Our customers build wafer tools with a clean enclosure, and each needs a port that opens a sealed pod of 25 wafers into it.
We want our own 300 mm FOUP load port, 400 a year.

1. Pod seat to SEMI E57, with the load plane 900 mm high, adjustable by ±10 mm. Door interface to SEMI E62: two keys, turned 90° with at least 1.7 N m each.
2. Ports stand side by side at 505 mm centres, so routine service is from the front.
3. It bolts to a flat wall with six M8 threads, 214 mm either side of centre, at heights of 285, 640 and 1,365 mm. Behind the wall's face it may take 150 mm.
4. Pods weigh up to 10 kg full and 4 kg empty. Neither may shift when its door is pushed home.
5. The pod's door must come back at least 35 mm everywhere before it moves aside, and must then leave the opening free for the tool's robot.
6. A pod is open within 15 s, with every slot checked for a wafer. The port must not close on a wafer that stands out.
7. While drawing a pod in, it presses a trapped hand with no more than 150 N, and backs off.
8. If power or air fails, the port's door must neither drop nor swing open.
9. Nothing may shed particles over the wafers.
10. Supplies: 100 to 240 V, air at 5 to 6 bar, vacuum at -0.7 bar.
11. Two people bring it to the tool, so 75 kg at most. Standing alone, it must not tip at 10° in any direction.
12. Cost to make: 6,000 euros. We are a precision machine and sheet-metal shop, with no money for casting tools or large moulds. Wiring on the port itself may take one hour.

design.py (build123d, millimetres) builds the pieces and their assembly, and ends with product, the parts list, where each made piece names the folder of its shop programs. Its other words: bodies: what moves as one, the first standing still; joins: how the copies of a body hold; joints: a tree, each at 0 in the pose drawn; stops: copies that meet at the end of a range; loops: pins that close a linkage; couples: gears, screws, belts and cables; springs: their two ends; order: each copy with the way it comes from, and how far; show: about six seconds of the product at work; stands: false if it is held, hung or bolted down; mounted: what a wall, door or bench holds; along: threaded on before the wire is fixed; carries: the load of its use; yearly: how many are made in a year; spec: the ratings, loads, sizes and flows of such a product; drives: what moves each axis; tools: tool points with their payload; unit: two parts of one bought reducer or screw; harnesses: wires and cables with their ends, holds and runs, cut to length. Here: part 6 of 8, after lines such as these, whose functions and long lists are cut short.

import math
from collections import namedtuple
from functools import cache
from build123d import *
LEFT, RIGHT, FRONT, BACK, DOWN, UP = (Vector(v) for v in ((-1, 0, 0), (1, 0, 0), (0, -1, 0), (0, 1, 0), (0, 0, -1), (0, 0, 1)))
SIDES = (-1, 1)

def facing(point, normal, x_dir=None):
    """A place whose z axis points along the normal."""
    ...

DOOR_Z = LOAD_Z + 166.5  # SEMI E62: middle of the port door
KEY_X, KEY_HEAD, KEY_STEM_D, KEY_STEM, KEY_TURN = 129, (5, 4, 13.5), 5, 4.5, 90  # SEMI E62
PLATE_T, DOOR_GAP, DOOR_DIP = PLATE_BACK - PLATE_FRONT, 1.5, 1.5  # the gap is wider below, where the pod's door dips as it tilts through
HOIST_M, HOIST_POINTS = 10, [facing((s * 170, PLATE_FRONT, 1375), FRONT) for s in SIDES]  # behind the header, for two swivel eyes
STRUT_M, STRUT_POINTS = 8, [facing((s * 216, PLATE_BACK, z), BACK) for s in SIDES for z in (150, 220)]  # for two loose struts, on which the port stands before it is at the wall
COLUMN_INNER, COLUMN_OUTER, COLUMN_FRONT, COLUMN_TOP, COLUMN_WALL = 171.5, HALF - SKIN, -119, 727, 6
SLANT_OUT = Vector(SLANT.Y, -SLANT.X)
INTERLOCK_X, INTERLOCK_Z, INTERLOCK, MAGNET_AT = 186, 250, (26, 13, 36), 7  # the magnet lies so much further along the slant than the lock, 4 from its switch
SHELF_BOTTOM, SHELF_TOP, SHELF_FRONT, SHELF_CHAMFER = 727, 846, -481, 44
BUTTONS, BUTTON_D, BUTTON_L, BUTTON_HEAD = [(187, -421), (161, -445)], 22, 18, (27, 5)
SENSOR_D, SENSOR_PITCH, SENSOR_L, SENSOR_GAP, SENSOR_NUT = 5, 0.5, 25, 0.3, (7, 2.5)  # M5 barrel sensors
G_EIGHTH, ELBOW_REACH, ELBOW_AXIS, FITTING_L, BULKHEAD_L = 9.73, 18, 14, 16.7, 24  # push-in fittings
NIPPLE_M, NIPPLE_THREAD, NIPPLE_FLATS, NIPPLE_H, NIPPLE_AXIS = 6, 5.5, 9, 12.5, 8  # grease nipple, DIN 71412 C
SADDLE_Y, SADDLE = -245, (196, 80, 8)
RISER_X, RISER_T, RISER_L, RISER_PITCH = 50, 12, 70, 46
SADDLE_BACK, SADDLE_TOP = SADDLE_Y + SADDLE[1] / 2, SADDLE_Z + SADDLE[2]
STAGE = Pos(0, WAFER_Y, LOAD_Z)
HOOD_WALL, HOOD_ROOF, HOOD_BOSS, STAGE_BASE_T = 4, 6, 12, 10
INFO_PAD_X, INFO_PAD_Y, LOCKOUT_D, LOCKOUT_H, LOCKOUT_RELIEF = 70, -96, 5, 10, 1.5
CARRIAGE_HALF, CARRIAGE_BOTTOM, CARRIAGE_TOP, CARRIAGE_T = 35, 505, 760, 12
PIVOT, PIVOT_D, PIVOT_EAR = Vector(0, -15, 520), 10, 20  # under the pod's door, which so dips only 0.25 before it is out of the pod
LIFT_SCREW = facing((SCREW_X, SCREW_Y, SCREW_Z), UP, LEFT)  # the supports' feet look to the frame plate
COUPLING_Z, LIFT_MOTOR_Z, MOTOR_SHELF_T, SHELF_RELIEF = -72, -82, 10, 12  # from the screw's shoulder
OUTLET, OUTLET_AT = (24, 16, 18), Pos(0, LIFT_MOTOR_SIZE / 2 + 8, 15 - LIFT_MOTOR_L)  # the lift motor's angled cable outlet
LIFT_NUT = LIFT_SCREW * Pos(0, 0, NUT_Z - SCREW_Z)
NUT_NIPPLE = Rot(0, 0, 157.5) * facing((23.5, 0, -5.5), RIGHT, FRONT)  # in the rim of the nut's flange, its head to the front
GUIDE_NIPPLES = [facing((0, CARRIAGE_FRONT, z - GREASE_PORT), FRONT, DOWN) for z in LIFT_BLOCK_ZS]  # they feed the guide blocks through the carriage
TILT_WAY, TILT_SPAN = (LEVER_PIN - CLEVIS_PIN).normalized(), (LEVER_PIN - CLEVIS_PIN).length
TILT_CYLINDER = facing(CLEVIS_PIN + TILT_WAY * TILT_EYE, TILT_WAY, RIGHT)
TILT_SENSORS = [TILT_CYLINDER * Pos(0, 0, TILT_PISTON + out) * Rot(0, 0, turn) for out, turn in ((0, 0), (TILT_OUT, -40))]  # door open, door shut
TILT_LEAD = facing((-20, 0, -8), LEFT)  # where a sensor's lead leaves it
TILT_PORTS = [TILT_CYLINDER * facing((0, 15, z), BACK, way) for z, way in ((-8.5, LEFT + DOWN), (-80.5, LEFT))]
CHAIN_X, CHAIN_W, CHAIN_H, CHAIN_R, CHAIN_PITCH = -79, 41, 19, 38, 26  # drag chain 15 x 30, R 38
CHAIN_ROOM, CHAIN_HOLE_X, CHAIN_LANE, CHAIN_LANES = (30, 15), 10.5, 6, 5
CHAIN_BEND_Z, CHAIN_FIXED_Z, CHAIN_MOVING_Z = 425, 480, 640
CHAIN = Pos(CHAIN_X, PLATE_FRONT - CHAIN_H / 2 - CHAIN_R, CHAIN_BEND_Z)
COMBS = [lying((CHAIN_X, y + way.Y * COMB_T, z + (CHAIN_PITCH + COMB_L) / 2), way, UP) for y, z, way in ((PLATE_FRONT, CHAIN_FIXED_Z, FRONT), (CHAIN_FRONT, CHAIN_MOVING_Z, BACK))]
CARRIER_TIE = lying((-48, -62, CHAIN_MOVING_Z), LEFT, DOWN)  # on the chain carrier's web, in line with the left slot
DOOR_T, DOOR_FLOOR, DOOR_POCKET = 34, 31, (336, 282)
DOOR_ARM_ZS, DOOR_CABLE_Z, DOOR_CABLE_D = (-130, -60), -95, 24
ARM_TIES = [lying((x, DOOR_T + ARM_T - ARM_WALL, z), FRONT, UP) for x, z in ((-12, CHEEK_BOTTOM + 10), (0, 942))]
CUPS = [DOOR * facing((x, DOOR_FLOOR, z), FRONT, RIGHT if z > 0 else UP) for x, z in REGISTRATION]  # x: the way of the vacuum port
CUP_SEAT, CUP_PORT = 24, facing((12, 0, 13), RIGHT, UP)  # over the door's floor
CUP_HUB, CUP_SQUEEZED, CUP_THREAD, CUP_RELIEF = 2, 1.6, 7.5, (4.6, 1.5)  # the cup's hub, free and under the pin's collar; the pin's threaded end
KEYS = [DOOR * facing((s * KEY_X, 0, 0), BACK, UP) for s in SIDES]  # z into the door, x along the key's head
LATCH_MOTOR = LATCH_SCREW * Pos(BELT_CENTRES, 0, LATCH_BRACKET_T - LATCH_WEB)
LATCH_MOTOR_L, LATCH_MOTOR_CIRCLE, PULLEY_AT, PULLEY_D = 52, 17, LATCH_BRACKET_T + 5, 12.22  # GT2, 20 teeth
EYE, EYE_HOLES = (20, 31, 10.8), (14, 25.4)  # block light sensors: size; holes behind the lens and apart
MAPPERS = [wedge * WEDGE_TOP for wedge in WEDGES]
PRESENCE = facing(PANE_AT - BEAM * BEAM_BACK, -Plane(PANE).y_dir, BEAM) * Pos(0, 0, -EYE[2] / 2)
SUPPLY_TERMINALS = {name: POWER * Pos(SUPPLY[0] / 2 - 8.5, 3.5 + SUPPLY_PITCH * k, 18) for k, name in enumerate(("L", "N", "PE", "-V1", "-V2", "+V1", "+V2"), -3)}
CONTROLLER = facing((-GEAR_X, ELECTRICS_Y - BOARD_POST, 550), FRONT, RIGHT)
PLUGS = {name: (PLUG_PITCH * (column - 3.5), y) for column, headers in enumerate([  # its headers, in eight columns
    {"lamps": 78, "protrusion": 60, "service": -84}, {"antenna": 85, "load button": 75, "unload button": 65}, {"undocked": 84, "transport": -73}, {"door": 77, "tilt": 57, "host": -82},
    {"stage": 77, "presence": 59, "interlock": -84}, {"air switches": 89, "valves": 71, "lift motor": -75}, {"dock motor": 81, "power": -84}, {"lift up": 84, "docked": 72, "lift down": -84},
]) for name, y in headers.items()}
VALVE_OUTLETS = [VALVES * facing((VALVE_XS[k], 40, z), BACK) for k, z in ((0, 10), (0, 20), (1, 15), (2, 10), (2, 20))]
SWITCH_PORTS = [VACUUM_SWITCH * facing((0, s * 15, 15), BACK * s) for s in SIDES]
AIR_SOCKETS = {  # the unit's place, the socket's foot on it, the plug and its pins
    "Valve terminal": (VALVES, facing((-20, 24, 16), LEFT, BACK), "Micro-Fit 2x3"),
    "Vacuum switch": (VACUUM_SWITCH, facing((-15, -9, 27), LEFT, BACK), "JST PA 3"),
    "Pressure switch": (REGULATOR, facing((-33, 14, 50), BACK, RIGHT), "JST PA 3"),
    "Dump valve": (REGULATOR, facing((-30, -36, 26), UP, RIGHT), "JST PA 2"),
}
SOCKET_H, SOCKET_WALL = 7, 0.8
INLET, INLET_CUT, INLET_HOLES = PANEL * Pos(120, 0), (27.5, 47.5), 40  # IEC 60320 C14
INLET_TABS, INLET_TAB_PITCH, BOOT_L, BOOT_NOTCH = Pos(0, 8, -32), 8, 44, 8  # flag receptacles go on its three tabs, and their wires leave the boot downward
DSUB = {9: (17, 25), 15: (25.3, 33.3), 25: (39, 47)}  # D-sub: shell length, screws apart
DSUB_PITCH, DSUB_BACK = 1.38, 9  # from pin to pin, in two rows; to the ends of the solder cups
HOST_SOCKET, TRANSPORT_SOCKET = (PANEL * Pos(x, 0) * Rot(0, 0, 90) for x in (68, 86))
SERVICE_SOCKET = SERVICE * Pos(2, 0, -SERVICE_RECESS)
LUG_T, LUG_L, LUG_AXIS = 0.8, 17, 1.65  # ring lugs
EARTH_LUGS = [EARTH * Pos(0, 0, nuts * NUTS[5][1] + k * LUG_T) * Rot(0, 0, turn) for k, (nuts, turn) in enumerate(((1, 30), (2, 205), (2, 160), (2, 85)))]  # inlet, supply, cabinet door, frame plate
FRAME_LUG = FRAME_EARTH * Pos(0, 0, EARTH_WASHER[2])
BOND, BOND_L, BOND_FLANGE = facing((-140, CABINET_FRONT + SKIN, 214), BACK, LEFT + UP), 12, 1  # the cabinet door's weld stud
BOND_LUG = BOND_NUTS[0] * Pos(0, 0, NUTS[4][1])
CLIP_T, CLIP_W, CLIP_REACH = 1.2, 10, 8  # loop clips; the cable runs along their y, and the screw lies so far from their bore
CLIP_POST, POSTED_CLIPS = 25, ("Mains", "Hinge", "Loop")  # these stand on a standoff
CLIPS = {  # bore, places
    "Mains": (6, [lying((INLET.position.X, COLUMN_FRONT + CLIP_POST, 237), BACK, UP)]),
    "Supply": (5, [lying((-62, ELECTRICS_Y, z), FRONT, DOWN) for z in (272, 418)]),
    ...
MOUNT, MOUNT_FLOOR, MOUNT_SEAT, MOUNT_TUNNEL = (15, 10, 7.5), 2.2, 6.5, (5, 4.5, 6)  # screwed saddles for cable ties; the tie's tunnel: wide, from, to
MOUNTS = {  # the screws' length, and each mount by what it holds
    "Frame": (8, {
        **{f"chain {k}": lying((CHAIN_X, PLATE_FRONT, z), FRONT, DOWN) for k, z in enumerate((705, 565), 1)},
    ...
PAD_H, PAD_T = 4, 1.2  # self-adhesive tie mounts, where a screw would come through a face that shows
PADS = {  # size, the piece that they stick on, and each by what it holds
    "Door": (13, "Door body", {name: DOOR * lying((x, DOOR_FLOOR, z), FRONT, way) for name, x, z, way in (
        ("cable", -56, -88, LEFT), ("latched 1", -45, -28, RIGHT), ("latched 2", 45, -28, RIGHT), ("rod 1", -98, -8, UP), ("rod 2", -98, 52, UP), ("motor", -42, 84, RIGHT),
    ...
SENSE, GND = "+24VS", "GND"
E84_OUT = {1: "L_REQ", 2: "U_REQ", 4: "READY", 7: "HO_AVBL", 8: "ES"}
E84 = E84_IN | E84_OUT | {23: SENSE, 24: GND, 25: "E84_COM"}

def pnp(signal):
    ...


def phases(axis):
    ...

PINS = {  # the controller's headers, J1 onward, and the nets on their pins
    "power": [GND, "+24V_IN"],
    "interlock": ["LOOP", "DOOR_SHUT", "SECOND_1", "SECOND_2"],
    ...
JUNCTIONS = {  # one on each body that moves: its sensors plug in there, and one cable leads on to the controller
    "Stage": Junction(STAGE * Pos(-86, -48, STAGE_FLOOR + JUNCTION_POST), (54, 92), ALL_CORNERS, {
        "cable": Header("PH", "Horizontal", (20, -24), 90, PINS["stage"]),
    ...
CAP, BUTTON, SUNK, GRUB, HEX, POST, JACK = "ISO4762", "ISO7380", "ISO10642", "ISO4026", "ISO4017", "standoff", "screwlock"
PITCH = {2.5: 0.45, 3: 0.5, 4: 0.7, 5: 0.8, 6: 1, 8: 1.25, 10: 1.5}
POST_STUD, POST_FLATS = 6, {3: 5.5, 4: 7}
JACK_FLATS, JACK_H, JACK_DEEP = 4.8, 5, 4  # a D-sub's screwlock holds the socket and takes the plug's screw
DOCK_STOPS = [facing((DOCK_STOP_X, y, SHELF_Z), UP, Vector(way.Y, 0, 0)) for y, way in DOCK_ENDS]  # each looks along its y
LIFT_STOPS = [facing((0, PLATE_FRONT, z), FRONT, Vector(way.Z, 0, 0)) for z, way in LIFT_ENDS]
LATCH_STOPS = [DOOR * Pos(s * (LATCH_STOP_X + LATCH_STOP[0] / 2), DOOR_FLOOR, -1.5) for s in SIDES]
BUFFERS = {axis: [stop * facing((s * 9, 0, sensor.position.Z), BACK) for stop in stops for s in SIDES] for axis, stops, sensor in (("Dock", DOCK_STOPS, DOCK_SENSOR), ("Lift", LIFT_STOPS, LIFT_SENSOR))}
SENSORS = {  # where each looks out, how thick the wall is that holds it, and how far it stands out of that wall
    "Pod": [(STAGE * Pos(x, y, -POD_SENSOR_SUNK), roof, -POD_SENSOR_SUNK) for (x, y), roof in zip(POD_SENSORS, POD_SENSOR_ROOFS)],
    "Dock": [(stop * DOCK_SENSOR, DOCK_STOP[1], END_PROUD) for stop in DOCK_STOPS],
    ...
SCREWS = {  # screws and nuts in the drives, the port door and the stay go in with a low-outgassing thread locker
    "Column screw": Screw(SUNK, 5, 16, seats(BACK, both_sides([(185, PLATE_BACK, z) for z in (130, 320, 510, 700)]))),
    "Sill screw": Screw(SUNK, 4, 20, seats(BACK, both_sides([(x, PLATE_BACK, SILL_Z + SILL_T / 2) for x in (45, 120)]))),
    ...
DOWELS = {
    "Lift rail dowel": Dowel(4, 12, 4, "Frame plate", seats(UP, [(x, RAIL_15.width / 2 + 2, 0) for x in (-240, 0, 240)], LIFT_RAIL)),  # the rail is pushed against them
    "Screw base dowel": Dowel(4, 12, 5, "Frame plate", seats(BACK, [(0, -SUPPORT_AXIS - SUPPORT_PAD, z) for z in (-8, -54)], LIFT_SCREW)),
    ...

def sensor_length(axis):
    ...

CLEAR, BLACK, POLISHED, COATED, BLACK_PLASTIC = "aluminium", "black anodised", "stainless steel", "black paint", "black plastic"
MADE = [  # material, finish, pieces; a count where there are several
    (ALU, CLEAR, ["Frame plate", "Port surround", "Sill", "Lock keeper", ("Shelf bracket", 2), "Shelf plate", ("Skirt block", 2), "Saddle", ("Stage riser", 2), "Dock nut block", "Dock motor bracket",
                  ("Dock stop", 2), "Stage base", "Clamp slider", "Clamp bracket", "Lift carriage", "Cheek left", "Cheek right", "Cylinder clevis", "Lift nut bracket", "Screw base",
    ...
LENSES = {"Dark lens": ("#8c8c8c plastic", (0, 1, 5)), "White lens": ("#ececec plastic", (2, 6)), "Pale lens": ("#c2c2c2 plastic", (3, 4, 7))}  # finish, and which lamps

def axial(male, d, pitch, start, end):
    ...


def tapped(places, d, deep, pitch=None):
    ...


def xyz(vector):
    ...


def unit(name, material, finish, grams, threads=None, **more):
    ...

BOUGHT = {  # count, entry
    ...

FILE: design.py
    "Vacuum switch": (1, unit("vacuum switch, 0 to -1 bar, in line, push-in 4 mm, PNP 24 V", "pbt", "light grey plastic", 40)),
}

def sensor_threads(holder, sensors):
    """The fine threads in which sensors are set to their gap before their jam nuts lock them."""
    return [hole for place, wall, proud in sensors for hole in tapped([holder.inverse() * place * Pos(0, 0, -proud)], SENSOR_D, wall, SENSOR_PITCH)]


MADE_THREADS = {
    "Cup holder": axial(False, 6, 1, CUP_SEAT, CUP_SEAT - CUP_THREAD - 1.5), "Registration pin": axial(True, 6, 1, -CUP_RELIEF[1], -CUP_THREAD),
    "Lockout pin": axial(True, LOCKOUT_D, PITCH[LOCKOUT_D], -LOCKOUT_RELIEF, -8),
    "Lift carriage": tapped([Pos(-PIVOT) * nipple for nipple in GUIDE_NIPPLES], NIPPLE_M, CARRIAGE_T),
    "Stage hood": tapped([Pos(INFO_PAD_X, INFO_PAD_Y)], LOCKOUT_D, HOOD_BOSS) + sensor_threads(STAGE, SENSORS["Pod"]),
    "Stage riser": sensor_threads(Pos(RISER_X, SADDLE_Y, SADDLE_TOP), SENSORS["Obstruction"]),
    "Frame plate": tapped(HOIST_POINTS, HOIST_M, PLATE_T) + tapped(STRUT_POINTS, STRUT_M, PLATE_T),
    **{f"{axis} stop": sensor_threads(stops[0], SENSORS[axis][:1]) for axis, stops in (("Dock", DOCK_STOPS), ("Lift", LIFT_STOPS), ("Latch", LATCH_STOPS))},
}

PIECES, COUNT = {}, {}
for material, finish, entries in MADE:
    for name, count in (entry if isinstance(entry, tuple) else (entry, 1) for entry in entries):
        PIECES[name], COUNT[name] = {"folder": name.lower().replace(" ", "_"), "material": material, "finish": finish}, count
for name, threads in MADE_THREADS.items():
    PIECES[name]["threads"] = threads
for name, (finish, lamps) in LENSES.items():
    PIECES[name], COUNT[name] = {"folder": "lamp_lens", "material": "acrylic", "finish": finish}, len(lamps)
for name, (count, entry) in BOUGHT.items():
    PIECES[name], COUNT[name] = entry, count
for name, (kind, m, length, places) in SCREWS.items():
    COUNT[name] = len(places)
    if kind == POST:
        ends = axial(True, m, PITCH[m], 0, -POST_STUD) + tapped([Pos(0, 0, length)], m, min(length - 2, 10))
        PIECES[name] = unit(f"male-female hexagon standoff M{m} x {length} + {POST_STUD}, {POST_FLATS[m]} across flats, brass", "brass", "chrome", round(POST_FLATS[m] ** 2 * length / 150, 1), ends)
    elif kind == JACK:
        ends = axial(True, m, PITCH[m], 0, -length) + tapped([Pos(0, 0, JACK_H)], m, JACK_DEEP)
        PIECES[name] = unit(f"female screwlock for D-sub, M{m} x {JACK_H} + {length}, brass", "brass", "chrome", 0.9, ends)
    else:
        PIECES[name] = {"bought": f"{kind} M{m}x{length}", "finish": "blackened steel" if name in ("Info pad plug", "Nose plug") else POLISHED}


def copies(*names):
    """Every copy of those pieces; a name that ends in a number is that one copy."""
    return [copy for name in names for copy in ([name] if name not in COUNT else [f"{name}-{k + 1}" for k in range(COUNT[name])])]


def pairs(name, other, how):
    """Joins the copies of a piece to the copies of another, evenly shared."""
    these, those = copies(name), copies(other)
    return [[copy, those[k * len(those) // len(these)], how] for k, copy in enumerate(these)]


def put(*names, way=None, travel=0):
    return {"put": copies(*names), **({"from": xyz(way), "travel": travel} if way else {})}


def bring(name, *moves):
    return {"put": copies(name), "path": [xyz(move) for move in moves]}


def fasten(*names, only=None):
    """A step for each way that the screws of those names go in."""
    steps = {}
    for name in names:
        for k, seat in enumerate(SCREWS[name].seats, 1):
            if only is None or k in only:
                way = xyz(Plane(seat).z_dir)
                steps.setdefault((name, *way), {"put": [], "from": way, "travel": SCREWS[name].length + 2})["put"].append(f"{name}-{k}")
    return list(steps.values())


def press_in(*names):
    return [put(name, way=Plane(DOWELS[name].seats[0]).z_dir, travel=DOWELS[name].length) for name in names]


def clip_on(*names):
    steps = []
    for name in names:
        steps += fasten(f"{name} clip standoff") if name in POSTED_CLIPS else []
        steps += [put(f"{name} clip", way=Plane(CLIPS[name][1][0]).z_dir, travel=5), *fasten(f"{name} clip screw")]
    return steps


def set_on(name, places):
    return put(name, way=Plane(next(iter(places.values()))).z_dir, travel=5)


def mount_on(*names):
    return [step for name in names for step in (set_on(f"{name} mount", MOUNTS[name][1]), *fasten(f"{name} mount screw"))]


def stick_on(name):
    return set_on(f"{name} tie mount", PADS[name][2])


def board_on(name):
    posts = fasten(f"{name} board standoff") if f"{name} board standoff" in SCREWS else []
    return [*posts, put(f"{name} board", way=Plane(JUNCTIONS[name].place).z_dir, travel=30), *fasten(f"{name} board screw")]


def group(name, steps, way=None, travel=0):
    """Built aside, then put in as one."""
    return [{"group": name, "steps": steps}, put(f"@{name}", way=way, travel=travel)]


def key_parts(k):
    return copies(f"Latch key-{k}", f"Key lever-{k}", f"Key pin-{k}", f"Key screw-{k}", f"Key inner ring-{2 * k - 1}", f"Key inner ring-{2 * k}", f"Key spacer-{k}", f"Cross rod pin-{k}")


def key_steps(k):
    front, rear = ([f"Key {ring} ring-{n}" for ring in ("inner", "outer")] for n in (2 * k - 1, 2 * k))
    pin_way = Plane(KEYS[k - 1] * Rot(0, 0, KEY_TURN / 2)).y_dir
    key = [put(f"Latch key-{k}"), put(f"Key lever-{k}", way=BACK, travel=30), put(f"Key pin-{k}", way=pin_way, travel=20), put(f"Cross rod pin-{k}", way=BACK, travel=8)]
    dowels = [f"Key block dowel-{n}" for n in (2 * k - 1, 2 * k)]
    steps = [put(f"Key block-{k}"), put(*dowels, way=BACK, travel=8), put(*front, way=FRONT, travel=8), put(f"Key spacer-{k}", way=BACK, travel=14), put(*rear, way=BACK, travel=12),
             *group(f"key {k}", key, FRONT, 16), *fasten("Key screw", only=[k])]
    return group(f"key drive {k}", steps, FRONT, 45)


def cheek_steps(k, side):
    way = RIGHT * SIDES[k - 1]
    steps = [put(f"Cheek {side}"), put(f"Pivot inner ring-{k}", f"Pivot outer ring-{k}", way=-way, travel=10), *press_in(f"{side.title()} arm dowel")]
    return [put(f"Pivot shaft-{k}", way=way, travel=25), put(f"Pivot shim-{k}", way=way, travel=12), *group(f"{side} cheek", steps, way, 12)]


def cup_steps(k, fitting):
    port = Plane(CUPS[k - 1]).x_dir
    steps = [put(f"Cup holder-{k}"), put(fitting, way=port, travel=18), put(f"Suction cup-{k}", way=FRONT, travel=10), put(f"Registration pin-{k}", way=FRONT, travel=18)]
    return group(f"cup {k}", steps, FRONT, 35)


def stop_steps(axis, k, sensor_way, way, travel):
    steps = [put(f"{axis} stop-{k}"), put(f"{axis} sensor-{k}", way=sensor_way, travel=20), put(f"{axis} sensor nut-{k}", way=sensor_way, travel=20)]
    if axis in BUFFERS:
        steps.append(put(f"{axis} buffer-{2 * k - 1}", f"{axis} buffer-{2 * k}", way=-sensor_way, travel=3))
    return group(f"{axis.lower()} stop {k}", steps, way, travel)


def wheel_steps(k):
    steps = [put(f"Wheel fork-{k}"), put(f"Wheel-{k}", way=BACK, travel=40), put(f"Wheel screw-{k}", way=RIGHT, travel=45), put(f"Axle-{k}", way=RIGHT, travel=50), put(f"Axle sleeve-{k}", way=LEFT, travel=10)]
    return group(f"wheel {k}", steps, DOWN, 55)


SILL_STEPS = [put("Sill"), *fasten("Earth screw"), put("Entry bush", way=UP, travel=15), *mount_on("Sill"), *[put(copy, way=UP, travel=25) for copy in ("Earth washer-2", "Earth nut-1")]]
EARTH_STEPS = [
    bring("Earth lug-1", UP * 25, LEFT * 25, UP * 600), *[put(copy, way=UP, travel=25) for copy in ("Earth nut-2", "Earth lug-2", "Earth lug-3", "Earth lug-4", "Earth nut-3")],
    *[put(copy, way=FRONT, travel=5) for copy in ("Earth washer-1", "Earth lug-5")], *fasten("Frame earth screw"),
]
PANEL_STEPS = [
    put("Connection panel"), put("Mains inlet", "Mains rocker", way=FRONT, travel=35), put("Host socket", "Transport socket", "Bulkhead union", way=FRONT, travel=30), *fasten("Inlet screw", "Socket screw"),
    put("Inlet boot", "Bulkhead nut", way=BACK, travel=40), *mount_on("Panel"), *clip_on("Mains"),
]
CARRIAGE_STEPS = [
    put("Lift carriage"), *press_in("Nut bracket dowel"), *cheek_steps(1, "left"), *cheek_steps(2, "right"), *clip_on("Cheek"),
    *board_on("Tilt"), put("Guide nipple", way=FRONT, travel=8),
]
TILT_STEPS = [
    put("Tilt cylinder", "Tilt rod"), put("Tilt sensor", way=LEFT, travel=5), {"put": copies("Sensor band"), "in_place": "opened"},
    put("Tilt flow control", way=Plane(TILT_CYLINDER).y_dir, travel=8), put("Jam nut", way=TILT_WAY, travel=25), put("Rod end", "Rod end ball", way=TILT_WAY, travel=20),
    put("Cross pin", way=RIGHT, travel=50), put("Cross pin sleeve-1", way=LEFT, travel=32), put("Cross pin sleeve-2", way=RIGHT, travel=32),
]
LIFT_DRIVE_STEPS = [
    put("Lift ball screw", "Lift nut"), put("Nut nipple", way=Plane(LIFT_NUT * NUT_NIPPLE).z_dir, travel=8),
    put("Lift nut bracket", way=UP, travel=75), *fasten("Lift nut screw"), put("Free support", "Free support bearing", way=UP, travel=20),
    put("Fixed support", "Fixed support inner", way=DOWN, travel=55), put("Coupling", way=DOWN, travel=15), put("Screw base", way=DOWN, travel=85),
    {"put": copies("Lift motor", "Lift motor shaft"), "path": [xyz(DOWN * 12), xyz(FRONT * 70)]}, *fasten("Lift motor screw", "Coupling screw"),
]
LATCH_BRACKET_STEPS = [
    put("Latch bracket"), put("Latch inner ring-1", "Latch outer ring-1", way=LEFT, travel=8), put("Latch spacer", way=RIGHT, travel=10), put("Latch inner ring-2", "Latch outer ring-2", way=RIGHT, travel=8),
    *group("latch screw", [put("Latch ball screw", "Latch nut"), put("Latch nut block", way=LEFT, travel=72), *fasten("Latch nut screw")], LEFT, 35),
    put("Latch shim", way=RIGHT, travel=22), put("Latch lock nut", way=RIGHT, travel=22), put("Latch motor", "Latch motor shaft", way=LEFT, travel=35), *fasten("Latch motor screw"),
    *group("belt drive", [put("Pulley"), {"put": ["Latch belt-1"], "in_place": "opened"}], RIGHT, 18), *fasten("Pulley set screw"),
]
DOOR_STEPS = [
    put("Door body"), *press_in("Door dowel"), stick_on("Door"), put("Latch rail", way=FRONT, travel=30), *fasten("Latch rail screw"),
    bring("Latch guide block-1", LEFT * 85, FRONT * 30), bring("Latch guide block-2", RIGHT * 38, FRONT * 30),
    *stop_steps("Latch", 1, LEFT, FRONT, 35), *stop_steps("Latch", 2, RIGHT, FRONT, 35), *fasten("Latch stop screw"),
    *group("cross rod", [put("Cross rod"), *press_in("Latch block dowel")], FRONT, 20), *fasten("Cross rod screw"),
    *group("latch drive", LATCH_BRACKET_STEPS, FRONT, 35), *fasten("Latch bracket screw", "Latch block screw"),
    *key_steps(1), *key_steps(2), *fasten("Key block screw"), *cup_steps(1, "Vacuum fitting"), *cup_steps(2, "Vacuum tee"), *fasten("Holder screw"),
    put("Door bush", way=FRONT, travel=40), put("Mapper grommet", way=UP, travel=20), *board_on("Door"),
    put("Door stop", way=DOWN, travel=5), *fasten("Door stop screw"), put("Door magnet", way=FRONT, travel=5), put("Mapper wedge", way=UP, travel=5), *fasten("Wedge screw"),
    put("Mapper", way=UP, travel=5), *fasten("Mapper screw"), put("Door arm", way=BACK, travel=6), *fasten("Door screw"), put("Arm plug", way=UP, travel=12),
]
ELECTRICS_STEPS = [
    put("Electrics plate"), put("Power supply", way=FRONT, travel=5), *fasten("Supply screw", "Controller standoff"), put("Controller board", way=FRONT, travel=5), *fasten("Controller screw"),
    put("Gear bush", way=FRONT, travel=10), *mount_on("Electrics", "Drop"), *clip_on("Supply", "Hinge"),
]
PNEUMATICS_STEPS = [
    put("Pneumatics plate"), put("Shut-off valve", "Filter regulator", "Dump valve", "Pressure switch", way=FRONT, travel=5), put("Valve terminal", "Clamp regulator", "Tilt regulator", "Vacuum switch", way=FRONT, travel=5),
    *fasten("Air unit screw"), *mount_on("Pneumatics"),
]
STAY_STEPS = [put("Stay bracket"), put("Stay pivot bush", way=UP, travel=12), put("Cabinet stay", way=DOWN, travel=5), *fasten("Stay pivot screw")]
CABINET_STEPS = [
    put("Cabinet door"), put("Bond stud", way=BACK, travel=5), put("Cabinet floor", way=DOWN, travel=5), put("Hinge fixed leaf", "Hinge door leaf", way=BACK, travel=10),
    *[put(copy, way=BACK, travel=BOND_L) for copy in ("Bond nut-1", "Bond lug-1", "Bond nut-2")],
    put("Lock barrel", "Lock plug", way=SLANT_OUT, travel=25), put("Lock nut", "Interlock magnet", way=-SLANT_OUT, travel=25), put("Lock cam", way=-SLANT_OUT, travel=5), *fasten("Lock cam screw"),
    *group("service socket", [put("Service holder"), put("Service socket", way=FRONT, travel=18), *fasten("Service socket screw")], BACK, 10), *fasten("Service screw"), stick_on("Cabinet"),
]
DOCK_DRIVE_STEPS = [
    put("Dock motor", "Dock lead screw", "Dock nut"), put("Dock motor bracket", way=FRONT, travel=155), *fasten("Dock motor screw"), put("Dock nut block", way=FRONT, travel=20),
    *[bring(f"Dock nut screw-{k}", BACK * 12, RIGHT * math.copysign(25, seat.position.X)) for k, seat in enumerate(SCREWS["Dock nut screw"].seats, 1)],
]
SADDLE_STEPS = [
    put("Saddle"), *press_in("Riser dowel"), put("Stage riser", way=UP, travel=8), *fasten("Riser screw"), *press_in("Stage dowel"),
    put("Dock spring block", way=UP, travel=5), *fasten("Spring block screw"), put("Dock spring", way=FRONT, travel=30),
]
SHELF_STEPS = [
    put("Shelf plate"), *press_in("Dock rail dowel", "Dock bracket dowel"),
    put("Dock rail", "Skirt block", way=UP, travel=5), *fasten("Dock rail screw", "Skirt block screw"), put("Dock guide block", way=FRONT, travel=80),
    *group("saddle", SADDLE_STEPS, UP, 40), *fasten("Saddle screw"), *clip_on("Saddle"), put("Obstruction sensor", way=RIGHT, travel=20), put("Obstruction sensor nut", way=RIGHT, travel=20),
    *group("dock drive", DOCK_DRIVE_STEPS, UP, 70), *fasten("Dock bracket screw"), put("Dock guide screw", way=FRONT, travel=65),
    *stop_steps("Dock", 1, FRONT, UP, 70), *stop_steps("Dock", 2, BACK, UP, 70), *fasten("Dock stop screw", "Top standoff", "Top rest"),
    *group("presence sensor", [put("Sensor bracket"), put("Presence sensor", way=Plane(PRESENCE).z_dir, travel=5), *fasten("Presence sensor screw"),
                               put("Presence nut", way=-Plane(PRESENCE).z_dir, travel=8)], UP, 5),
    *fasten("Sensor bracket screw"), *mount_on("Shelf", "Under"), *clip_on("Loop"),
]
DECK_STEPS = [
    put("Deck"), put("Button", "Hole plug", way=UP, travel=20), put("Button nut", way=DOWN, travel=18), put("Grommet", "Sensor window", way=UP, travel=10),
    *group("tag reader", [put("Tag housing"), put("Antenna", way=DOWN, travel=20)], UP, 5), *fasten("Tag screw", "Deck standoff"),
]
CLAMP_STEPS = [
    put("Clamp cylinder", "Clamp rod"), put("Clamp sensor", way=BACK, travel=42), put("Clamp bracket", way=FRONT, travel=5), *fasten("Clamp cylinder screw"), put("Clamp flow control", way=RIGHT, travel=8),
]
STAGE_STEPS = [
    put("Stage base"), put("Clamp rail", way=UP, travel=5), *fasten("Clamp rail screw"), put("Clamp guide block", way=BACK, travel=60), put("Clamp slider", way=UP, travel=5), *fasten("Slider screw"),
    *group("clamp cylinder", CLAMP_STEPS, UP, 30),
    *fasten("Clamp bracket screw", "Clamp rod screw"), *board_on("Stage"), *mount_on("Stage"),
]
HOOD_STEPS = [put("Stage hood"), put("Kinematic pin", "Lockout pin", way=UP, travel=10), *fasten("Pin screw", "Info pad plug", "Nose plug"), put("Pod sensor", way=DOWN, travel=52), put("Pod sensor nut", way=DOWN, travel=45), stick_on("Hood")]
BASE_STEPS = [
    put("Base rail left"), put("Cross tube", way=RIGHT, travel=10), put("Base rail right", way=RIGHT, travel=10), put("Rail block left", "Rail block right", "Foot block", way=DOWN, travel=50),
    *fasten("Rail block screw", "Foot block screw"), put("Levelling foot", way=DOWN, travel=40), *wheel_steps(1), *wheel_steps(2), *fasten("Axle screw"),
    put("Base bracket", "Tray block left", "Tray block right", way=UP, travel=5), put("Toe nut", way=FRONT, travel=20), *fasten("Base bolt", "Tray block screw"),
    put("Tray", way=UP, travel=100), *fasten("Tray screw"),
]
ORDER = [
    put("Frame plate"), *press_in("Lift rail dowel", "Screw base dowel"), put("Frame grommet", way=FRONT, travel=15), put("Frame magnet", way=BACK, travel=5), *clip_on("Lamp"), *mount_on("Frame"),
    put("Column left", "Column right", way=FRONT, travel=10), *fasten("Column screw"), *group("sill", SILL_STEPS, DOWN, 65), *fasten("Sill screw", "Sill wing screw"),
    # lift and tilt
    put("Lift rail", way=FRONT, travel=120), *fasten("Lift rail screw"), put("Lift guide block-1", way=UP, travel=210), put("Lift guide block-2", way=UP, travel=80),
    *group("carriage", CARRIAGE_STEPS, FRONT, 160), *fasten("Carriage screw"), put("Cylinder clevis", way=FRONT, travel=20), *fasten("Clevis screw"),
    *group("tilt cylinder", TILT_STEPS, FRONT, 100), *fasten("Cross pin screw"), put("Shoulder screw", way=RIGHT, travel=40),
    put("Support pad", way=FRONT, travel=20), *group("lift drive", LIFT_DRIVE_STEPS, FRONT, 160), *fasten("Support screw", "Screw base screw", "Nut bracket screw"),
    *stop_steps("Lift", 1, DOWN, FRONT, 60), *stop_steps("Lift", 2, UP, FRONT, 90), *fasten("Lift stop screw"),
    *group("drag chain", [put("Drag chain", "Chain end"), bring("Chain end screw", BACK * 10, UP * 20)], FRONT, 120), bring("Chain screw", FRONT * 30, UP * 400),
    put("Chain carrier", way=FRONT, travel=90), *fasten("Chain carrier screw"), put("Chain nut", way=FRONT, travel=8),
    # port door
    *group("port door", DOOR_STEPS, BACK, 30), *fasten("Arm screw"), put("Protrusion sensor", way=BACK, travel=5), *fasten("Protrusion sensor screw"),
    # base
    put("Kick panel", way=FRONT, travel=35), *fasten("Kick panel screw"), stick_on("Kick"), put("Mounting bar", way=DOWN, travel=10), bring("Mounting bar screw", UP * 115, FRONT * 60),
    put("Backing bar", way=DOWN, travel=100), *group("base", BASE_STEPS, FRONT, 200), *fasten("Bracket top screw", "Bracket bolt", "Jack screw"),
    # cabinet
    put("Interlock switch", way=FRONT, travel=10), *fasten("Interlock screw"), *group("cabinet stay", STAY_STEPS, FRONT, 20), *fasten("Stay bracket screw"),
    *group("pneumatics", PNEUMATICS_STEPS, UP, 460), *fasten("Pneumatics plate screw"), *group("electrics", ELECTRICS_STEPS, FRONT, 70),
    *group("connections", PANEL_STEPS, FRONT, 70), put("Bond washer", way=FRONT, travel=5), *fasten("Electrics plate screw", "Panel screw"), *EARTH_STEPS,
    # shelf
    put("Shelf bracket", way=UP, travel=10), *fasten("Shelf bracket screw"), *press_in("Shelf dowel"), *group("shelf", SHELF_STEPS, UP, 30), *fasten("Shelf plate screw", "Shelf edge screw"),
    # the harnesses are laid while all is open; then port door, cabinet and shelf are closed
    put("Door face", way=FRONT, travel=15), *fasten("Face screw"), put("Reflector", way=FRONT, travel=3),
    *group("cabinet door", CABINET_STEPS, FRONT, 70), bring("Hinge screw", BACK * 20, RIGHT * 20, UP * 600), put("Stay slide bush", way=DOWN, travel=5), *fasten("Stay slide screw"),
    bring("Lock keeper", UP * 410, FRONT * 400), bring("Keeper screw", BACK * 20, UP * 520),
    put("Shelf skirt", way=FRONT, travel=460), *fasten("Skirt screw"), put("Shelf top", way=UP, travel=25), *fasten("Top screw"), put("Slot bush", way=UP, travel=8),
    *group("deck", DECK_STEPS, UP, 65), bring("Deck screw", DOWN * 75, FRONT * 150), put("Shelf floor", way=FRONT, travel=360), *fasten("Shelf floor screw"),
    # upper covers
    put("Port surround", way=FRONT, travel=20), *fasten("Surround screw", "Cover standoff", "Lamp standoff"), put("Lamp board", way=FRONT, travel=25),
    *group("lamp mask", [put("Lamp mask"), put(*LENSES, way=FRONT, travel=5)], FRONT, 25), *fasten("Lamp screw"),
    put("Front cover", "Header cover", way=FRONT, travel=45), *fasten("Cover screw"),
    # stage
    *group("stage", STAGE_STEPS, UP, 10), *fasten("Stage screw"), *group("hood", HOOD_STEPS, UP, 50), *fasten("Hood screw"), put("Clamp hook", way=UP, travel=35),
    put("Hook screw", way=BACK, travel=68),
    # last covers
    put("Side cover left", way=LEFT, travel=15), put("Side cover right", way=RIGHT, travel=15), *fasten("Side cover screw"), put("Rear guard", way=BACK, travel=60), *fasten("Guard screw"),
]


def joint(name, kind, on, moves, at, axis, travel=None, **more):
    return {"name": name, "type": kind, "on": on, "moves": moves, "at": xyz(at), "axis": xyz(axis), **({"range": travel} if travel else {}), **more}


# ---------------------------------------------------------------- harnesses and hoses
# The steps after which harnesses are laid or plugged:
OPEN_FRAME, AIR_BUILT, DOOR_BUILT, DECK_BUILT, STAGE_BUILT, STAGE_ON = (copies(name)[-1] for name in ("Shelf edge screw", "Pneumatics mount screw", "Arm plug", "Deck standoff", "Stage mount screw", "Stage screw"))
CORE_COLOURS = "white brown green yellow grey pink blue red black violet grey-pink red-blue white-green brown-green white-yellow yellow-brown".split()  # DIN 47100
PNP_COLOURS, PHASE_COLOURS = ("black", "brown", "blue"), ("green", "black", "blue", "red")
EARTH_WIRE, PAIR_CABLE = "1.5 mm2 flex green-yellow", ("2x0.14 twisted pair cable", 3.2)
SENSOR_CABLE, SENSOR_LEAD, THIN_LEAD = "grey 3x0.08 PUR cable", 3, 2.6
MAINS_AMPS, SUPPLY_AMPS, SENSOR_AMPS, COIL_AMPS, SIGNAL_AMPS = 1.3, 4.5, 0.025, 0.042, 0.01
AMPS = {
    **dict.fromkeys(phases("LIFT"), 2.8), **dict.fromkeys(phases("DOCK"), 1.02), **dict.fromkeys(PINS["door"][:2], 0.53), **dict.fromkeys(PINS["valves"], COIL_AMPS),
    **dict.fromkeys(PINS["antenna"], 0.2), **dict.fromkeys([*E84_OUT.values(), *PINS["interlock"], "SAFE"], 0.03), "E84_COM": 0.15, "BRAKE": 0.2, "VM": 0.2, "COILS": 0.25, "+5V": 0.05,
}
DECK_UNITS = ("antenna", "load button", "unload button")
INLINE_PLUGS = {  # where a unit on the deck or behind the frame plate parts from its harness: plug, place, and the way toward the unit
    "antenna": ("Micro-Fit 2x1", (-16, -394, 792), RIGHT), "load button": ("JST SM 2", (152, -392, 793), RIGHT), "unload button": ("JST SM 2", (150, -406, 793), RIGHT),
    "protrusion": ("JST SM 3", (-112, -13, 1300), RIGHT),
}
HOST_PINS = {1: "SAFE", 6: "DOOR_SHUT", 4: "SECOND_2", 9: "SECOND_3", 2: "HOST_TXD", 3: "HOST_RXD", 5: GND}  # RS-232 as on a modem; the tool's emergency-off closes 1 to 6 and 4 to 9
SERVICE_PINS = {2: "SERVICE_TXD", 3: "SERVICE_RXD", 5: GND}
DOCK_PINS = dict(zip((3, 1, 6, 4), phases("DOCK")))
ELBOW = facing((ELBOW_REACH, 0, ELBOW_AXIS), RIGHT)
TEE_LEFT, TEE_RIGHT = (CUPS[1] * CUP_PORT * facing((0, s * ELBOW_REACH, ELBOW_AXIS), BACK * s) for s in SIDES)


def end(on, by, mouth, **more):
    """The wires leave along the mouth's z, and stand in a row along its x."""
    return {"on": on, "by": by, "at": xyz(mouth.position), "out": xyz(Plane(mouth).z_dir), "row": xyz(Plane(mouth).x_dir), **more}


def plugs(board, *names, **more):
    """Crimp housings on a board's headers."""
    headers = list(JUNCTIONS[board].headers if board in JUNCTIONS else PINS)
    refs = {name: f"J{headers.index(name) + 1}" for name in names}
    return {f"{board.lower()} board" if name == "cable" else name: {"board": f"{board} board-1", "ref": ref, "keyed": f"marker sleeve {ref}", **more} for name, ref in refs.items()}


def barrel(axis, k):
    return end(f"{axis} sensor-{k}", "lead", SENSORS[axis][k - 1][0] * facing((0, 0, -sensor_length(axis)), DOWN))


def lug(copy, place, stud="Earth screw-1", m=5):
    return end(stud, f"ring M{m}", place * facing((LUG_L, 0, LUG_AXIS), RIGHT, UP), drawn=copy)


def forks(*names):
    seats = {name: SUPPLY_TERMINALS[name].position for name in names}
    return end("Power supply-1", "fork M3.5", facing(sum(seats.values(), Vector()) / len(seats), DOWN, FRONT), pins={name: xyz(seat) for name, seat in seats.items()})


def solder_cups(name, socket):
    return end(f"{name} socket-1", "solder", socket * facing((0, 0, -DSUB_BACK), DOWN, RIGHT), pitch=DSUB_PITCH)


def air_plug(name):
    unit_place, foot, plug = AIR_SOCKETS[name]
    return end(f"{name}-1", plug, unit_place * foot * Pos(0, 0, SOCKET_H), keyed="length of its branch")


def inline(name, harness=None):
    """A plug pair: the frame harness's half; or, with that harness named, the half that is crimped to a unit's lead once this is threaded."""
    plug, at, way = INLINE_PLUGS[name]
    half = {"out": xyz(way), "mates": f"{harness}.{name} plug", "fitted_in_place": True} if harness else {"out": xyz(-way), "mates": f"{name.capitalize()} lead.plug"}
    return {"by": plug, "at": list(at), "row": xyz(BACK), "keyed": "marker sleeve", **half}


def loose(at, along, **more):
    """A breakout; or, with by, the end of a jacket."""
    return {"at": xyz(at), "along": xyz(Vector(along).normalized()), **more}


def held(place, over, **how):
    return loose((place * Pos(0, 0, over)).position, Plane(place).y_dir, **how)


def ties(group, d, *names):
    """A bundle so thick, tied to screwed mounts."""
    places = MOUNTS[group][1]
    return {f"{group} {name}": held(places[name], MOUNT_SEAT + d / 2, tie=f"{group} mount-{list(places).index(name) + 1}") for name in names}


def pad_ties(group, d, *names, aside=0):
    places = PADS[group][2]
    return {f"{group} {name}": held(places[name] * Pos(aside, 0), PAD_H + d / 2, tie=f"{group} tie mount-{list(places).index(name) + 1}") for name in names}


def clipped(name):
    bore, places = CLIPS[name]
    return {f"{name} clip {k}": held(place, CLIP_T + bore / 2, by=f"{name} clip-{k}") for k, place in enumerate(places, 1)}


def combed(name, lane, d):
    """A line's ties at both ends of the drag chain."""
    return {f"{name} {side}": held(Pos(lane * CHAIN_LANE, 0) * place, d / 2, tie=copy) for side, place, copy in zip(("in", "out"), COMBS, ("Drag chain-1", "Chain end-1"))}


def in_chain(name, lane):
    """As long as the chain's middle line, from comb to comb."""
    centre, length = CHAIN.position + RIGHT * lane * CHAIN_LANE, round(sum(place.position.Z - CHAIN_BEND_Z for place in COMBS) + math.pi * CHAIN_R)
    return {"via": [f"{name} in", length, *[xyz(centre + way * CHAIN_R) for way in (BACK, DOWN, FRONT)], f"{name} out"], "chain": True}


def covered(cover, *via):
    return {"via": list(via), "cover": cover}


def rise(name, length, riser, reach=27):
    """From one of the controller's upper headers, in an arch that reaches so far before the board, to a riser."""
    return [name, length, xyz((CONTROLLER * Pos(*PLUGS[name]) * Pos(0, 20, reach)).position), f"Electrics {riser}"]


def amps(net, sensors):
    return round(sensors * SENSOR_AMPS, 3) if net in (SENSE, GND) else AMPS.get(net, SIGNAL_AMPS)


def by_pin(nets):
    return nets if isinstance(nets, dict) else dict(enumerate(nets, 1))


def wires(size, start, near, finish, far, colours=CORE_COLOURS, sensors=1):
    """One wire for each net that both ends have on their pins."""
    pins = {net: pin for pin, net in by_pin(far).items()}
    shared = [(pin, net) for pin, net in by_pin(near).items() if net in pins]
    return [[net, f"{start}.{pin}", f"{finish}.{pins[net]}", f"{size} {colour}", amps(net, sensors)] for (pin, net), colour in zip(shared, colours)]


def cable(kind, d, start, finish, nets, colours=CORE_COLOURS, sensors=1, skip=0):
    """Wired pin for pin, after the pins to skip in the plug at its start."""
    return {"kind": kind, "d": d, "from": start, "to": finish, "cores": [[net, str(skip + pin), str(pin), colour, amps(net, sensors)] for (pin, net), colour in zip(by_pin(nets).items(), colours)]}


def sensor_lead(name, net=None, d=SENSOR_LEAD):
    return cable(SENSOR_CABLE, d, name, f"{name} sensor", pnp(net or name.upper().replace(" ", "_")), PNP_COLOURS)


def hose(d, colour, start, finish):
    return {"kind": f"{colour} PU hose {HOSE_SIZES[d]}", "d": d, "from": start, "to": finish}


def lone_sensor(board, name, sensor, after, *way, holds=None, d=SENSOR_LEAD, **plug):
    """A sensor whose own lead goes to a junction board."""
    return {"name": f"{name.title()} sensor", "after": after, "ends": {**plugs(board, name, **plug), f"{name} sensor": sensor}, "holds": holds or {},
            "runs": [[name, *way, f"{name} sensor"]], "cables": [sensor_lead(name, d=d)]}


def pigtail(name, harness, lead, after, run, **more):
    return {"name": f"{name.capitalize()} lead", "after": after, "ends": {"plug": inline(name, harness), "unit": lead}, "runs": [run], **more}


def button_lead(name, k, *way):
    lead = end(f"Button-{k}", "lead", facing((*BUTTONS[k - 1], SHELF_TOP - BUTTON_L), DOWN))
    return pigtail(name, "Shelf", lead, DECK_BUILT, covered("twisted", "plug", *way, "unit"), wires=wires("AWG26", "plug", PINS[name], "unit", PINS[name]))


def mapper_lead(k):
    s = SIDES[k - 1]
    return end(f"Mapper-{k}", "lead", MAPPERS[k - 1] * facing((-EYE[0] / 2, -s * EYE[1] / 2, EYE[2] / 2), FRONT * s))


def lone_hose(name, d, colour, start, finish, *way, holds=None, after=OPEN_FRAME):
    return {"name": name, "after": after, "ends": {key: end(on, "fitting", mouth) for key, (on, mouth) in (("from", start), ("to", finish))}, "holds": holds or {},
            "runs": [["from", *way, "to"]], "cables": [hose(d, colour, "from", "to")]}


def jacket_end(x):
    """A screened cable is stripped before the electrics plate's bush, and its cores turn into their plug."""
    return loose((x, -143, 446), (0, 1, -0.8), by="strip")


def behind_panel(socket):
    return loose((socket.position.X - 1.4, COLUMN_FRONT + 8.8, 252), UP, by="strip")


MOTOR_PINS, ENCODER_PINS = (dict(list(by_pin(PINS["lift motor"]).items())[part]) for part in (slice(6), slice(6, None)))
HOSE_SIZES, LANES = {4: "4x2.5", 6: "6x4"}, {"door lines": -1.5, "shut hose": 0, "open hose": 1, "tilt cable": 2}  # the door's cable and its vacuum hose take the two lanes on the left

POWER_HARNESSES = [
    {"name": "Mains", "after": OPEN_FRAME,
     "ends": {"inlet": end("Mains inlet-1", "flag 4.8", facing((INLET * INLET_TABS).position, DOWN, RIGHT),
                           pins={name: xyz((INLET * INLET_TABS * Pos(k * INLET_TAB_PITCH, 0)).position) for k, name in enumerate(("L", "PE", "N"), -1)}),
              "inlet earth": lug("Earth lug-1", EARTH_LUGS[0]), "supply earth": lug("Earth lug-2", EARTH_LUGS[1]), "supply": forks("L", "N", "PE")},
     "holds": {**clipped("Mains"), **ties("Sill", 6, "mains 1", "mains 2", "mains 3"), **ties("Electrics", 6, "mains"), "earth joins": loose((-156, -96, 190), (-0.3, -0.4, 1))},
     "runs": [["inlet", 39, "Mains clip 1"],
              covered("sleeve", "Mains clip 1", 131, (128, -96, 150), "Sill mains 3", 84, "Sill mains 2", 88, "Sill mains 1", 134, (-88, -58, 132), (-125, -72, 152), "earth joins",
                      85, (-160, -118, 232), "Electrics mains"),
              ["Sill mains 1", 43, "inlet earth"], ["supply earth", 77, (-146, -95, 145), "earth joins"], ["Electrics mains", 28, "supply"]],
     "wires": [["L", "inlet.L", "supply.L", "0.75 mm2 brown", MAINS_AMPS], ["N", "inlet.N", "supply.N", "0.75 mm2 blue", MAINS_AMPS],
               ["PE", "inlet.PE", "inlet earth.1", EARTH_WIRE], ["PE", "supply earth.1", "supply.PE", EARTH_WIRE]]},
    {"name": "Frame earth", "after": OPEN_FRAME,
     "ends": {"stud": lug("Earth lug-4", EARTH_LUGS[3]), "frame": lug("Earth lug-5", FRAME_LUG, "Frame earth screw-1")},
     "runs": [["stud", 75, (-107, -25, 128), "frame"]], "wires": [["PE", "stud.1", "frame.1", EARTH_WIRE]]},
    {"name": "24 V", "after": OPEN_FRAME,
     "ends": {"supply": forks("-V2", "+V1"), **plugs("Controller", "power")}, "holds": clipped("Supply"),
     "runs": [covered("twisted", "supply", 74, (-80, -135, 248), "Supply clip 1", 146, "Supply clip 2", 89, (-64, -142, 442), (-78, -166, 458), "power")],
     "wires": [[GND, "supply.-V2", "power.1", "AWG18 black", SUPPLY_AMPS], ["+24V_IN", "supply.+V1", "power.2", "AWG18 red", SUPPLY_AMPS]]},
]
CABINET_HARNESSES = [
    # Its bow lies flat behind the shut door, and pays out as the door opens.
    {"name": "Cabinet door", "after": "Stay slide screw-1",
     "ends": {**plugs("Controller", "service"), "socket": end("Service socket-1", "solder", SERVICE_SOCKET * facing((-DSUB[15][0] / 2 - 1, 0, 1 - DSUB_BACK), LEFT, BACK), pitch=DSUB_PITCH),
              "stud": lug("Earth lug-3", EARTH_LUGS[2]), "bond": lug("Bond lug-1", BOND_LUG, "Bond stud-1", 4)},
     "holds": {**ties("Drop", 3, "earth 1", "earth 2"), **clipped("Hinge"), **pad_ties("Cabinet", 5.5, "hinge"), **pad_ties("Cabinet", 2.2, "service 1", "service 2")},
     "runs": [["stud", 155, (-151, -71, 152), (-149, -92, 218), "Drop earth 2", 111, "Drop earth 1", 144, (-152, -110, 410), (-152, -121, 427), (-152, -142, 436), (-163, -152, 462), "Hinge clip 1"],
              covered("twisted", "service", 54, (-163, -157, 469), "Hinge clip 1"),
              covered("spiral", "Hinge clip 1", 230, (-155, -161, 400), (-108, -162, 350), (-148, -164, 300), "Cabinet hinge"), ["Cabinet hinge", 43, "bond"],
              covered("twisted", "Cabinet hinge", 57, (-150, -171, 245), "Cabinet service 1", 65, "Cabinet service 2", 44, "socket")],
     "wires": [*wires("AWG26 flex", "service", PINS["service"], "socket", SERVICE_PINS), ["PE", "stud.1", "bond.1", EARTH_WIRE]]},
    # The motor's two cables come with it, and their screens lie on its case.
    {"name": "Lift motor", "after": OPEN_FRAME,
     "ends": {**plugs("Controller", "lift motor", "lift down"), "jackets": jacket_end(-104), "lift down sensor": barrel("Lift", 1),
              "motor": end("Lift motor-1", "lead", LIFT_SCREW * Pos(0, 0, LIFT_MOTOR_Z) * OUTLET_AT * facing((OUTLET[0] / 2, 0, 0), RIGHT, UP))},
     "holds": {**ties("Drop", 11, "motor 1", "motor 2"), **ties("Sill", 11, "motor 1", "motor 2")},
     "runs": [["lift motor", 49, (-101, -160, 465), "jackets", 90, (-105, -121, 428), "Drop motor 1", 111, "Drop motor 2", 172, (-113, -92, 185), (-96, -81, 141), "Sill motor 1", 68, "Sill motor 2", 82, "motor"],
              ["lift down", 137, (-85, -155, 448), (-94, -121, 428), "Drop motor 1"], ["Sill motor 1", 95, (-16, -69, 117), (-2, -52, 116), "lift down sensor"]],
     "wires": [*wires("0.34 mm2", "lift motor", MOTOR_PINS, "jackets", MOTOR_PINS), *wires("0.14 mm2", "lift motor", ENCODER_PINS, "jackets", ENCODER_PINS, sensors=2)],
     "cables": [cable("6x0.34 screened cable", 6.5, "jackets", "motor", MOTOR_PINS), cable("4x0.14 screened cable", 4.4, "jackets", "motor", ENCODER_PINS, sensors=2), sensor_lead("lift down")]},
    # The screens are soldered to the sockets' shells, and each cup has a shrink sleeve.
    {"name": "Signals", "after": OPEN_FRAME,
     "ends": {**plugs("Controller", "host", "transport", "interlock"), "host jacket": jacket_end(-124), "transport jacket": jacket_end(-138),
              "host cores": behind_panel(HOST_SOCKET), "transport cores": behind_panel(TRANSPORT_SOCKET),
              "host socket": solder_cups("Host", HOST_SOCKET), "transport socket": solder_cups("Transport", TRANSPORT_SOCKET),
              "switch": end("Interlock switch-1", "lead", facing((INTERLOCK_X, COLUMN_FRONT - INTERLOCK[1] / 2, INTERLOCK_Z - INTERLOCK[2] / 2), DOWN))},
     "holds": {**ties("Drop", 12, "signal 1", "signal 2"), **ties("Sill", 12, "signal 1", "signal 2"), **pad_ties("Kick", 4.8, "interlock"), **ties("Panel", 5.2, "host"), **ties("Panel", 6.9, "transport")},
     "runs": [["host", 41, (-122, -157, 461), "host jacket", 90, (-125, -121, 428), "Drop signal 1"], ["transport", 55, (-135, -162, 466), "transport jacket", 89, (-138, -121, 428), "Drop signal 1"],
              ["interlock", 150, (-113, -160, 448), (-115, -121, 427), "Drop signal 1"],
              ["Drop signal 1", 111, "Drop signal 2", 174, (-129, -101, 200), (-103, -94, 146), "Sill signal 1", 80, "Sill signal 2"],
              ["Sill signal 2", 137, (63, -104, 160), "Panel host", 17, "host cores", 32, (68, -101, 266), "host socket"],
              ["Sill signal 2", 149, (78, -104, 160), "Panel transport", 17, "transport cores", 35, (86, -99, 266), "transport socket"],
              ["Sill signal 2", 146, (100, -107, 133), "Kick interlock", 84, (159, -118, 209), "switch"]],
     "wires": [*wires("0.14 mm2", "host", PINS["host"], "host jacket", PINS["host"]), *wires("0.14 mm2", "host cores", PINS["host"], "host socket", HOST_PINS),
               *wires("0.14 mm2", "transport", PINS["transport"], "transport jacket", PINS["transport"], sensors=4), *wires("0.14 mm2", "transport cores", PINS["transport"], "transport socket", E84, sensors=4)],
     "cables": [cable("7x0.14 screened cable", 5.2, "host jacket", "host cores", PINS["host"]), cable("16x0.14 screened cable", 6.9, "transport jacket", "transport cores", PINS["transport"], sensors=4),
                cable("4x0.25 cable", 4.8, "interlock", "switch", PINS["interlock"])]},
    {"name": "Air", "after": OPEN_FRAME,
     "ends": {**plugs("Controller", "valves", "air switches"), **{name.lower(): air_plug(name) for name in AIR_SOCKETS}},
     "holds": {**ties("Electrics", 8.4, "air"), **ties("Under", 8.4, "air 1", "air 2"), **ties("Pneumatics", 8.4, "air 1", "air 2"), **ties("Pneumatics", 6.2, "air 3")},
     "runs": [rise("air switches", 76, "air", 22), rise("valves", 103, "air", 33),
              ["Electrics air", 108, (-86, -138, 745), "Under air 1", 62, "Under air 2", 122, (60, -132, 735), "Pneumatics air 1", 42, "Pneumatics air 2", 150, "Pneumatics air 3"],
              ["Pneumatics air 1", 53, (73, -136, 642), "vacuum switch"], ["Pneumatics air 2", 78, (57, -127, 586), "valve terminal"],
              ["Pneumatics air 3", 75, (69, -145, 460), "pressure switch"], ["Pneumatics air 3", 150, (76, -146, 462), (89, -161, 425), (89, -163, 385), (82, -162, 367), "dump valve"]],
     "cables": [cable("6x0.14 cable", 4.5, "valves", "valve terminal", PINS["valves"][:6]), cable(*PAIR_CABLE, "valves", "dump valve", PINS["valves"][6:], skip=6),
                *[cable(SENSOR_CABLE, SENSOR_LEAD, "air switches", f"{name} switch", PINS["air switches"][k:k + 3], PNP_COLOURS, skip=k) for k, name in ((0, "pressure"), (3, "vacuum"))]]},
]
LIFT_HARNESSES = [
    # The chain's cover bars open, and the lines are laid in side by side. The door's pair goes on in a braid through the frame plate's left slot and up the door arm.
    {"name": "Lift", "after": OPEN_FRAME,
     "ends": {**plugs("Controller", "door", "tilt"), **plugs("Door", "cable", fitted_in_place=True), **plugs("Tilt", "cable"),
              "open valve": end("Valve terminal-1", "fitting", VALVE_OUTLETS[0]), "open port": end("Tilt flow control-1", "fitting", TILT_PORTS[0] * ELBOW),
              "shut valve": end("Valve terminal-1", "fitting", VALVE_OUTLETS[1]), "shut port": end("Tilt flow control-2", "fitting", TILT_PORTS[1] * ELBOW),
              "vacuum switch": end("Vacuum switch-1", "fitting", SWITCH_PORTS[1]), "tee": end("Vacuum tee-1", "fitting", TEE_LEFT)},
     "holds": {**ties("Electrics", 8.8, "lift"), **ties("Under", 8.8, "lift"), **ties("Pneumatics", 8, "tilt"), "vacuum joins": loose((92, -104, 732), (0, 0.5, 1)), **ties("Shelf", 8.3, "hoses 1", "hoses 2"),
               **ties("Frame", 11.2, "chain 1", "chain 2"), **{key: tie for (name, lane), d in zip(LANES.items(), (8.9, 4, 4, 3.9)) for key, tie in combed(name, lane, d).items()},
               "carrier": held(CARRIER_TIE, 4.8, tie="Chain carrier-1"), **clipped("Cheek"), **{f"arm {k}": held(place, 4.8, tie="Door arm-1") for k, place in enumerate(ARM_TIES, 1)},
               "in the door": loose((0, DOOR_FLOOR - 2, DOOR_Z + DOOR_CABLE_Z), FRONT, body="port door"), **pad_ties("Door", 4.9, "cable")},
     "runs": [rise("door", 95, "lift", 29), rise("tilt", 117, "lift", 36), ["Electrics lift", 107, (-126, -118, 748), "Under lift", 114, (-100, -28, 752), "Frame chain 1"],
              ["open valve", 89, (87, -122, 628), "Pneumatics tilt"], ["shut valve", 90, (87, -128, 628), "Pneumatics tilt"], ["Pneumatics tilt", 66, "vacuum joins"], ["vacuum switch", 82, "vacuum joins"],
              ["vacuum joins", 144, (92, -78, 775), (80, -38, 799), "Shelf hoses 1", 89, "Shelf hoses 2", 130, (-66, -48, 793), (-78, -50, 772), (-79, -28, 740), "Frame chain 1", 140, "Frame chain 2"],
              ["Frame chain 2", 66, "door lines in"], ["Frame chain 2", 66, "shut hose in"], ["Frame chain 2", 66.5, "open hose in"], ["Frame chain 2", 67, "tilt cable in"],
              *[in_chain(name, lane) for name, lane in LANES.items()],
              ["shut hose out", 126, (-76, -97, 710), (-52, -100, 739), "shut port"], ["open hose out", 116, (-69, -98, 697), (-46, -109, 712), "open port"],
              ["tilt cable out", 71, (-62, -92, 683), (-46, -78, 695), "tilt board"],
              covered("braid", "door lines out", 110, (-70, -78, 690), "carrier", 110, (-52, -61, 575), "Cheek clip 1", 77, (-51, 10, 542), "Cheek clip 2", 88, (-32, 37, 480), "arm 1", 433, "arm 2", 40, "in the door"),
              ["in the door", 66, (-19, 11, 975), "Door cable", 28.5, "door board"], ["in the door", 64, (16, 13, 979), "tee"]],
     "cables": [cable("8x0.14 chain cable", 4.9, "door", "door board", PINS["door"], sensors=4), cable("4x0.14 chain cable", 3.9, "tilt", "tilt board", PINS["tilt"], sensors=2),
                hose(4, "blue", "open valve", "open port"), hose(4, "black", "shut valve", "shut port"), hose(4, "white", "vacuum switch", "tee")]},
    lone_sensor("Tilt", "tilted", end("Tilt sensor-1", "lead", TILT_SENSORS[0] * TILT_LEAD), OPEN_FRAME, 32, d=THIN_LEAD),
    lone_sensor("Tilt", "upright", end("Tilt sensor-2", "lead", TILT_SENSORS[1] * TILT_LEAD), OPEN_FRAME, 65, (-39, -90, 707), (-29, -103, 709), d=THIN_LEAD),
    lone_sensor("Door", "unlatched", barrel("Latch", 1), DOOR_BUILT, 95, (-88, 20, 1028), (-73, 16, 1056)),
    lone_sensor("Door", "latched", barrel("Latch", 2), DOOR_BUILT, 72, (-82, 24, 1022), "Door latched 1", 90, "Door latched 2", 62, (72, 20, 1054), holds=pad_ties("Door", SENSOR_LEAD, "latched 1", "latched 2")),
    # These three pass side by side between the cross rod and the door's floor.
    {"name": "Key motor", "after": DOOR_BUILT, "ends": {**plugs("Door", "motor"), "key motor": end("Latch motor-1", "lead", LATCH_MOTOR * facing((0, 0, -LATCH_MOTOR_L), DOWN))},
     "holds": {**pad_ties("Door", 2.8, "rod 1", "rod 2", aside=SENSOR_LEAD), **pad_ties("Door", 2.8, "motor")},
     "runs": [covered("twisted", "motor", 64, "Door rod 1", 60, "Door rod 2", 70, (-80, 25, 1142), "Door motor", 45, "key motor")],
     "wires": wires("AWG24", "motor", PINS["door"][:2], "key motor", PINS["door"][:2], ("red", "black"))},
    lone_sensor("Door", "map1", mapper_lead(1), DOOR_BUILT, 76, (-124, 22, 1029), "Door rod 1", 60, "Door rod 2", 126, (-101, 25, 1172), (-80, 25, 1196), "Door mappers", 62, (-27, 25, 1207), (-27, 25, 1221),
                holds=pad_ties("Door", SENSOR_LEAD, "rod 1", "rod 2", "mappers", aside=-SENSOR_LEAD), fitted_in_place=True),
    lone_sensor("Door", "map2", mapper_lead(2), DOOR_BUILT, 71, (-117, 24, 1027), "Door rod 1", 60, "Door rod 2", 118, (-97, 25, 1170), (-78, 25, 1192), "Door mappers", 121, (10, 25, 1190), (27, 25, 1207), (27, 25, 1221),
                holds=pad_ties("Door", SENSOR_LEAD, "rod 1", "rod 2", "mappers"), fitted_in_place=True),
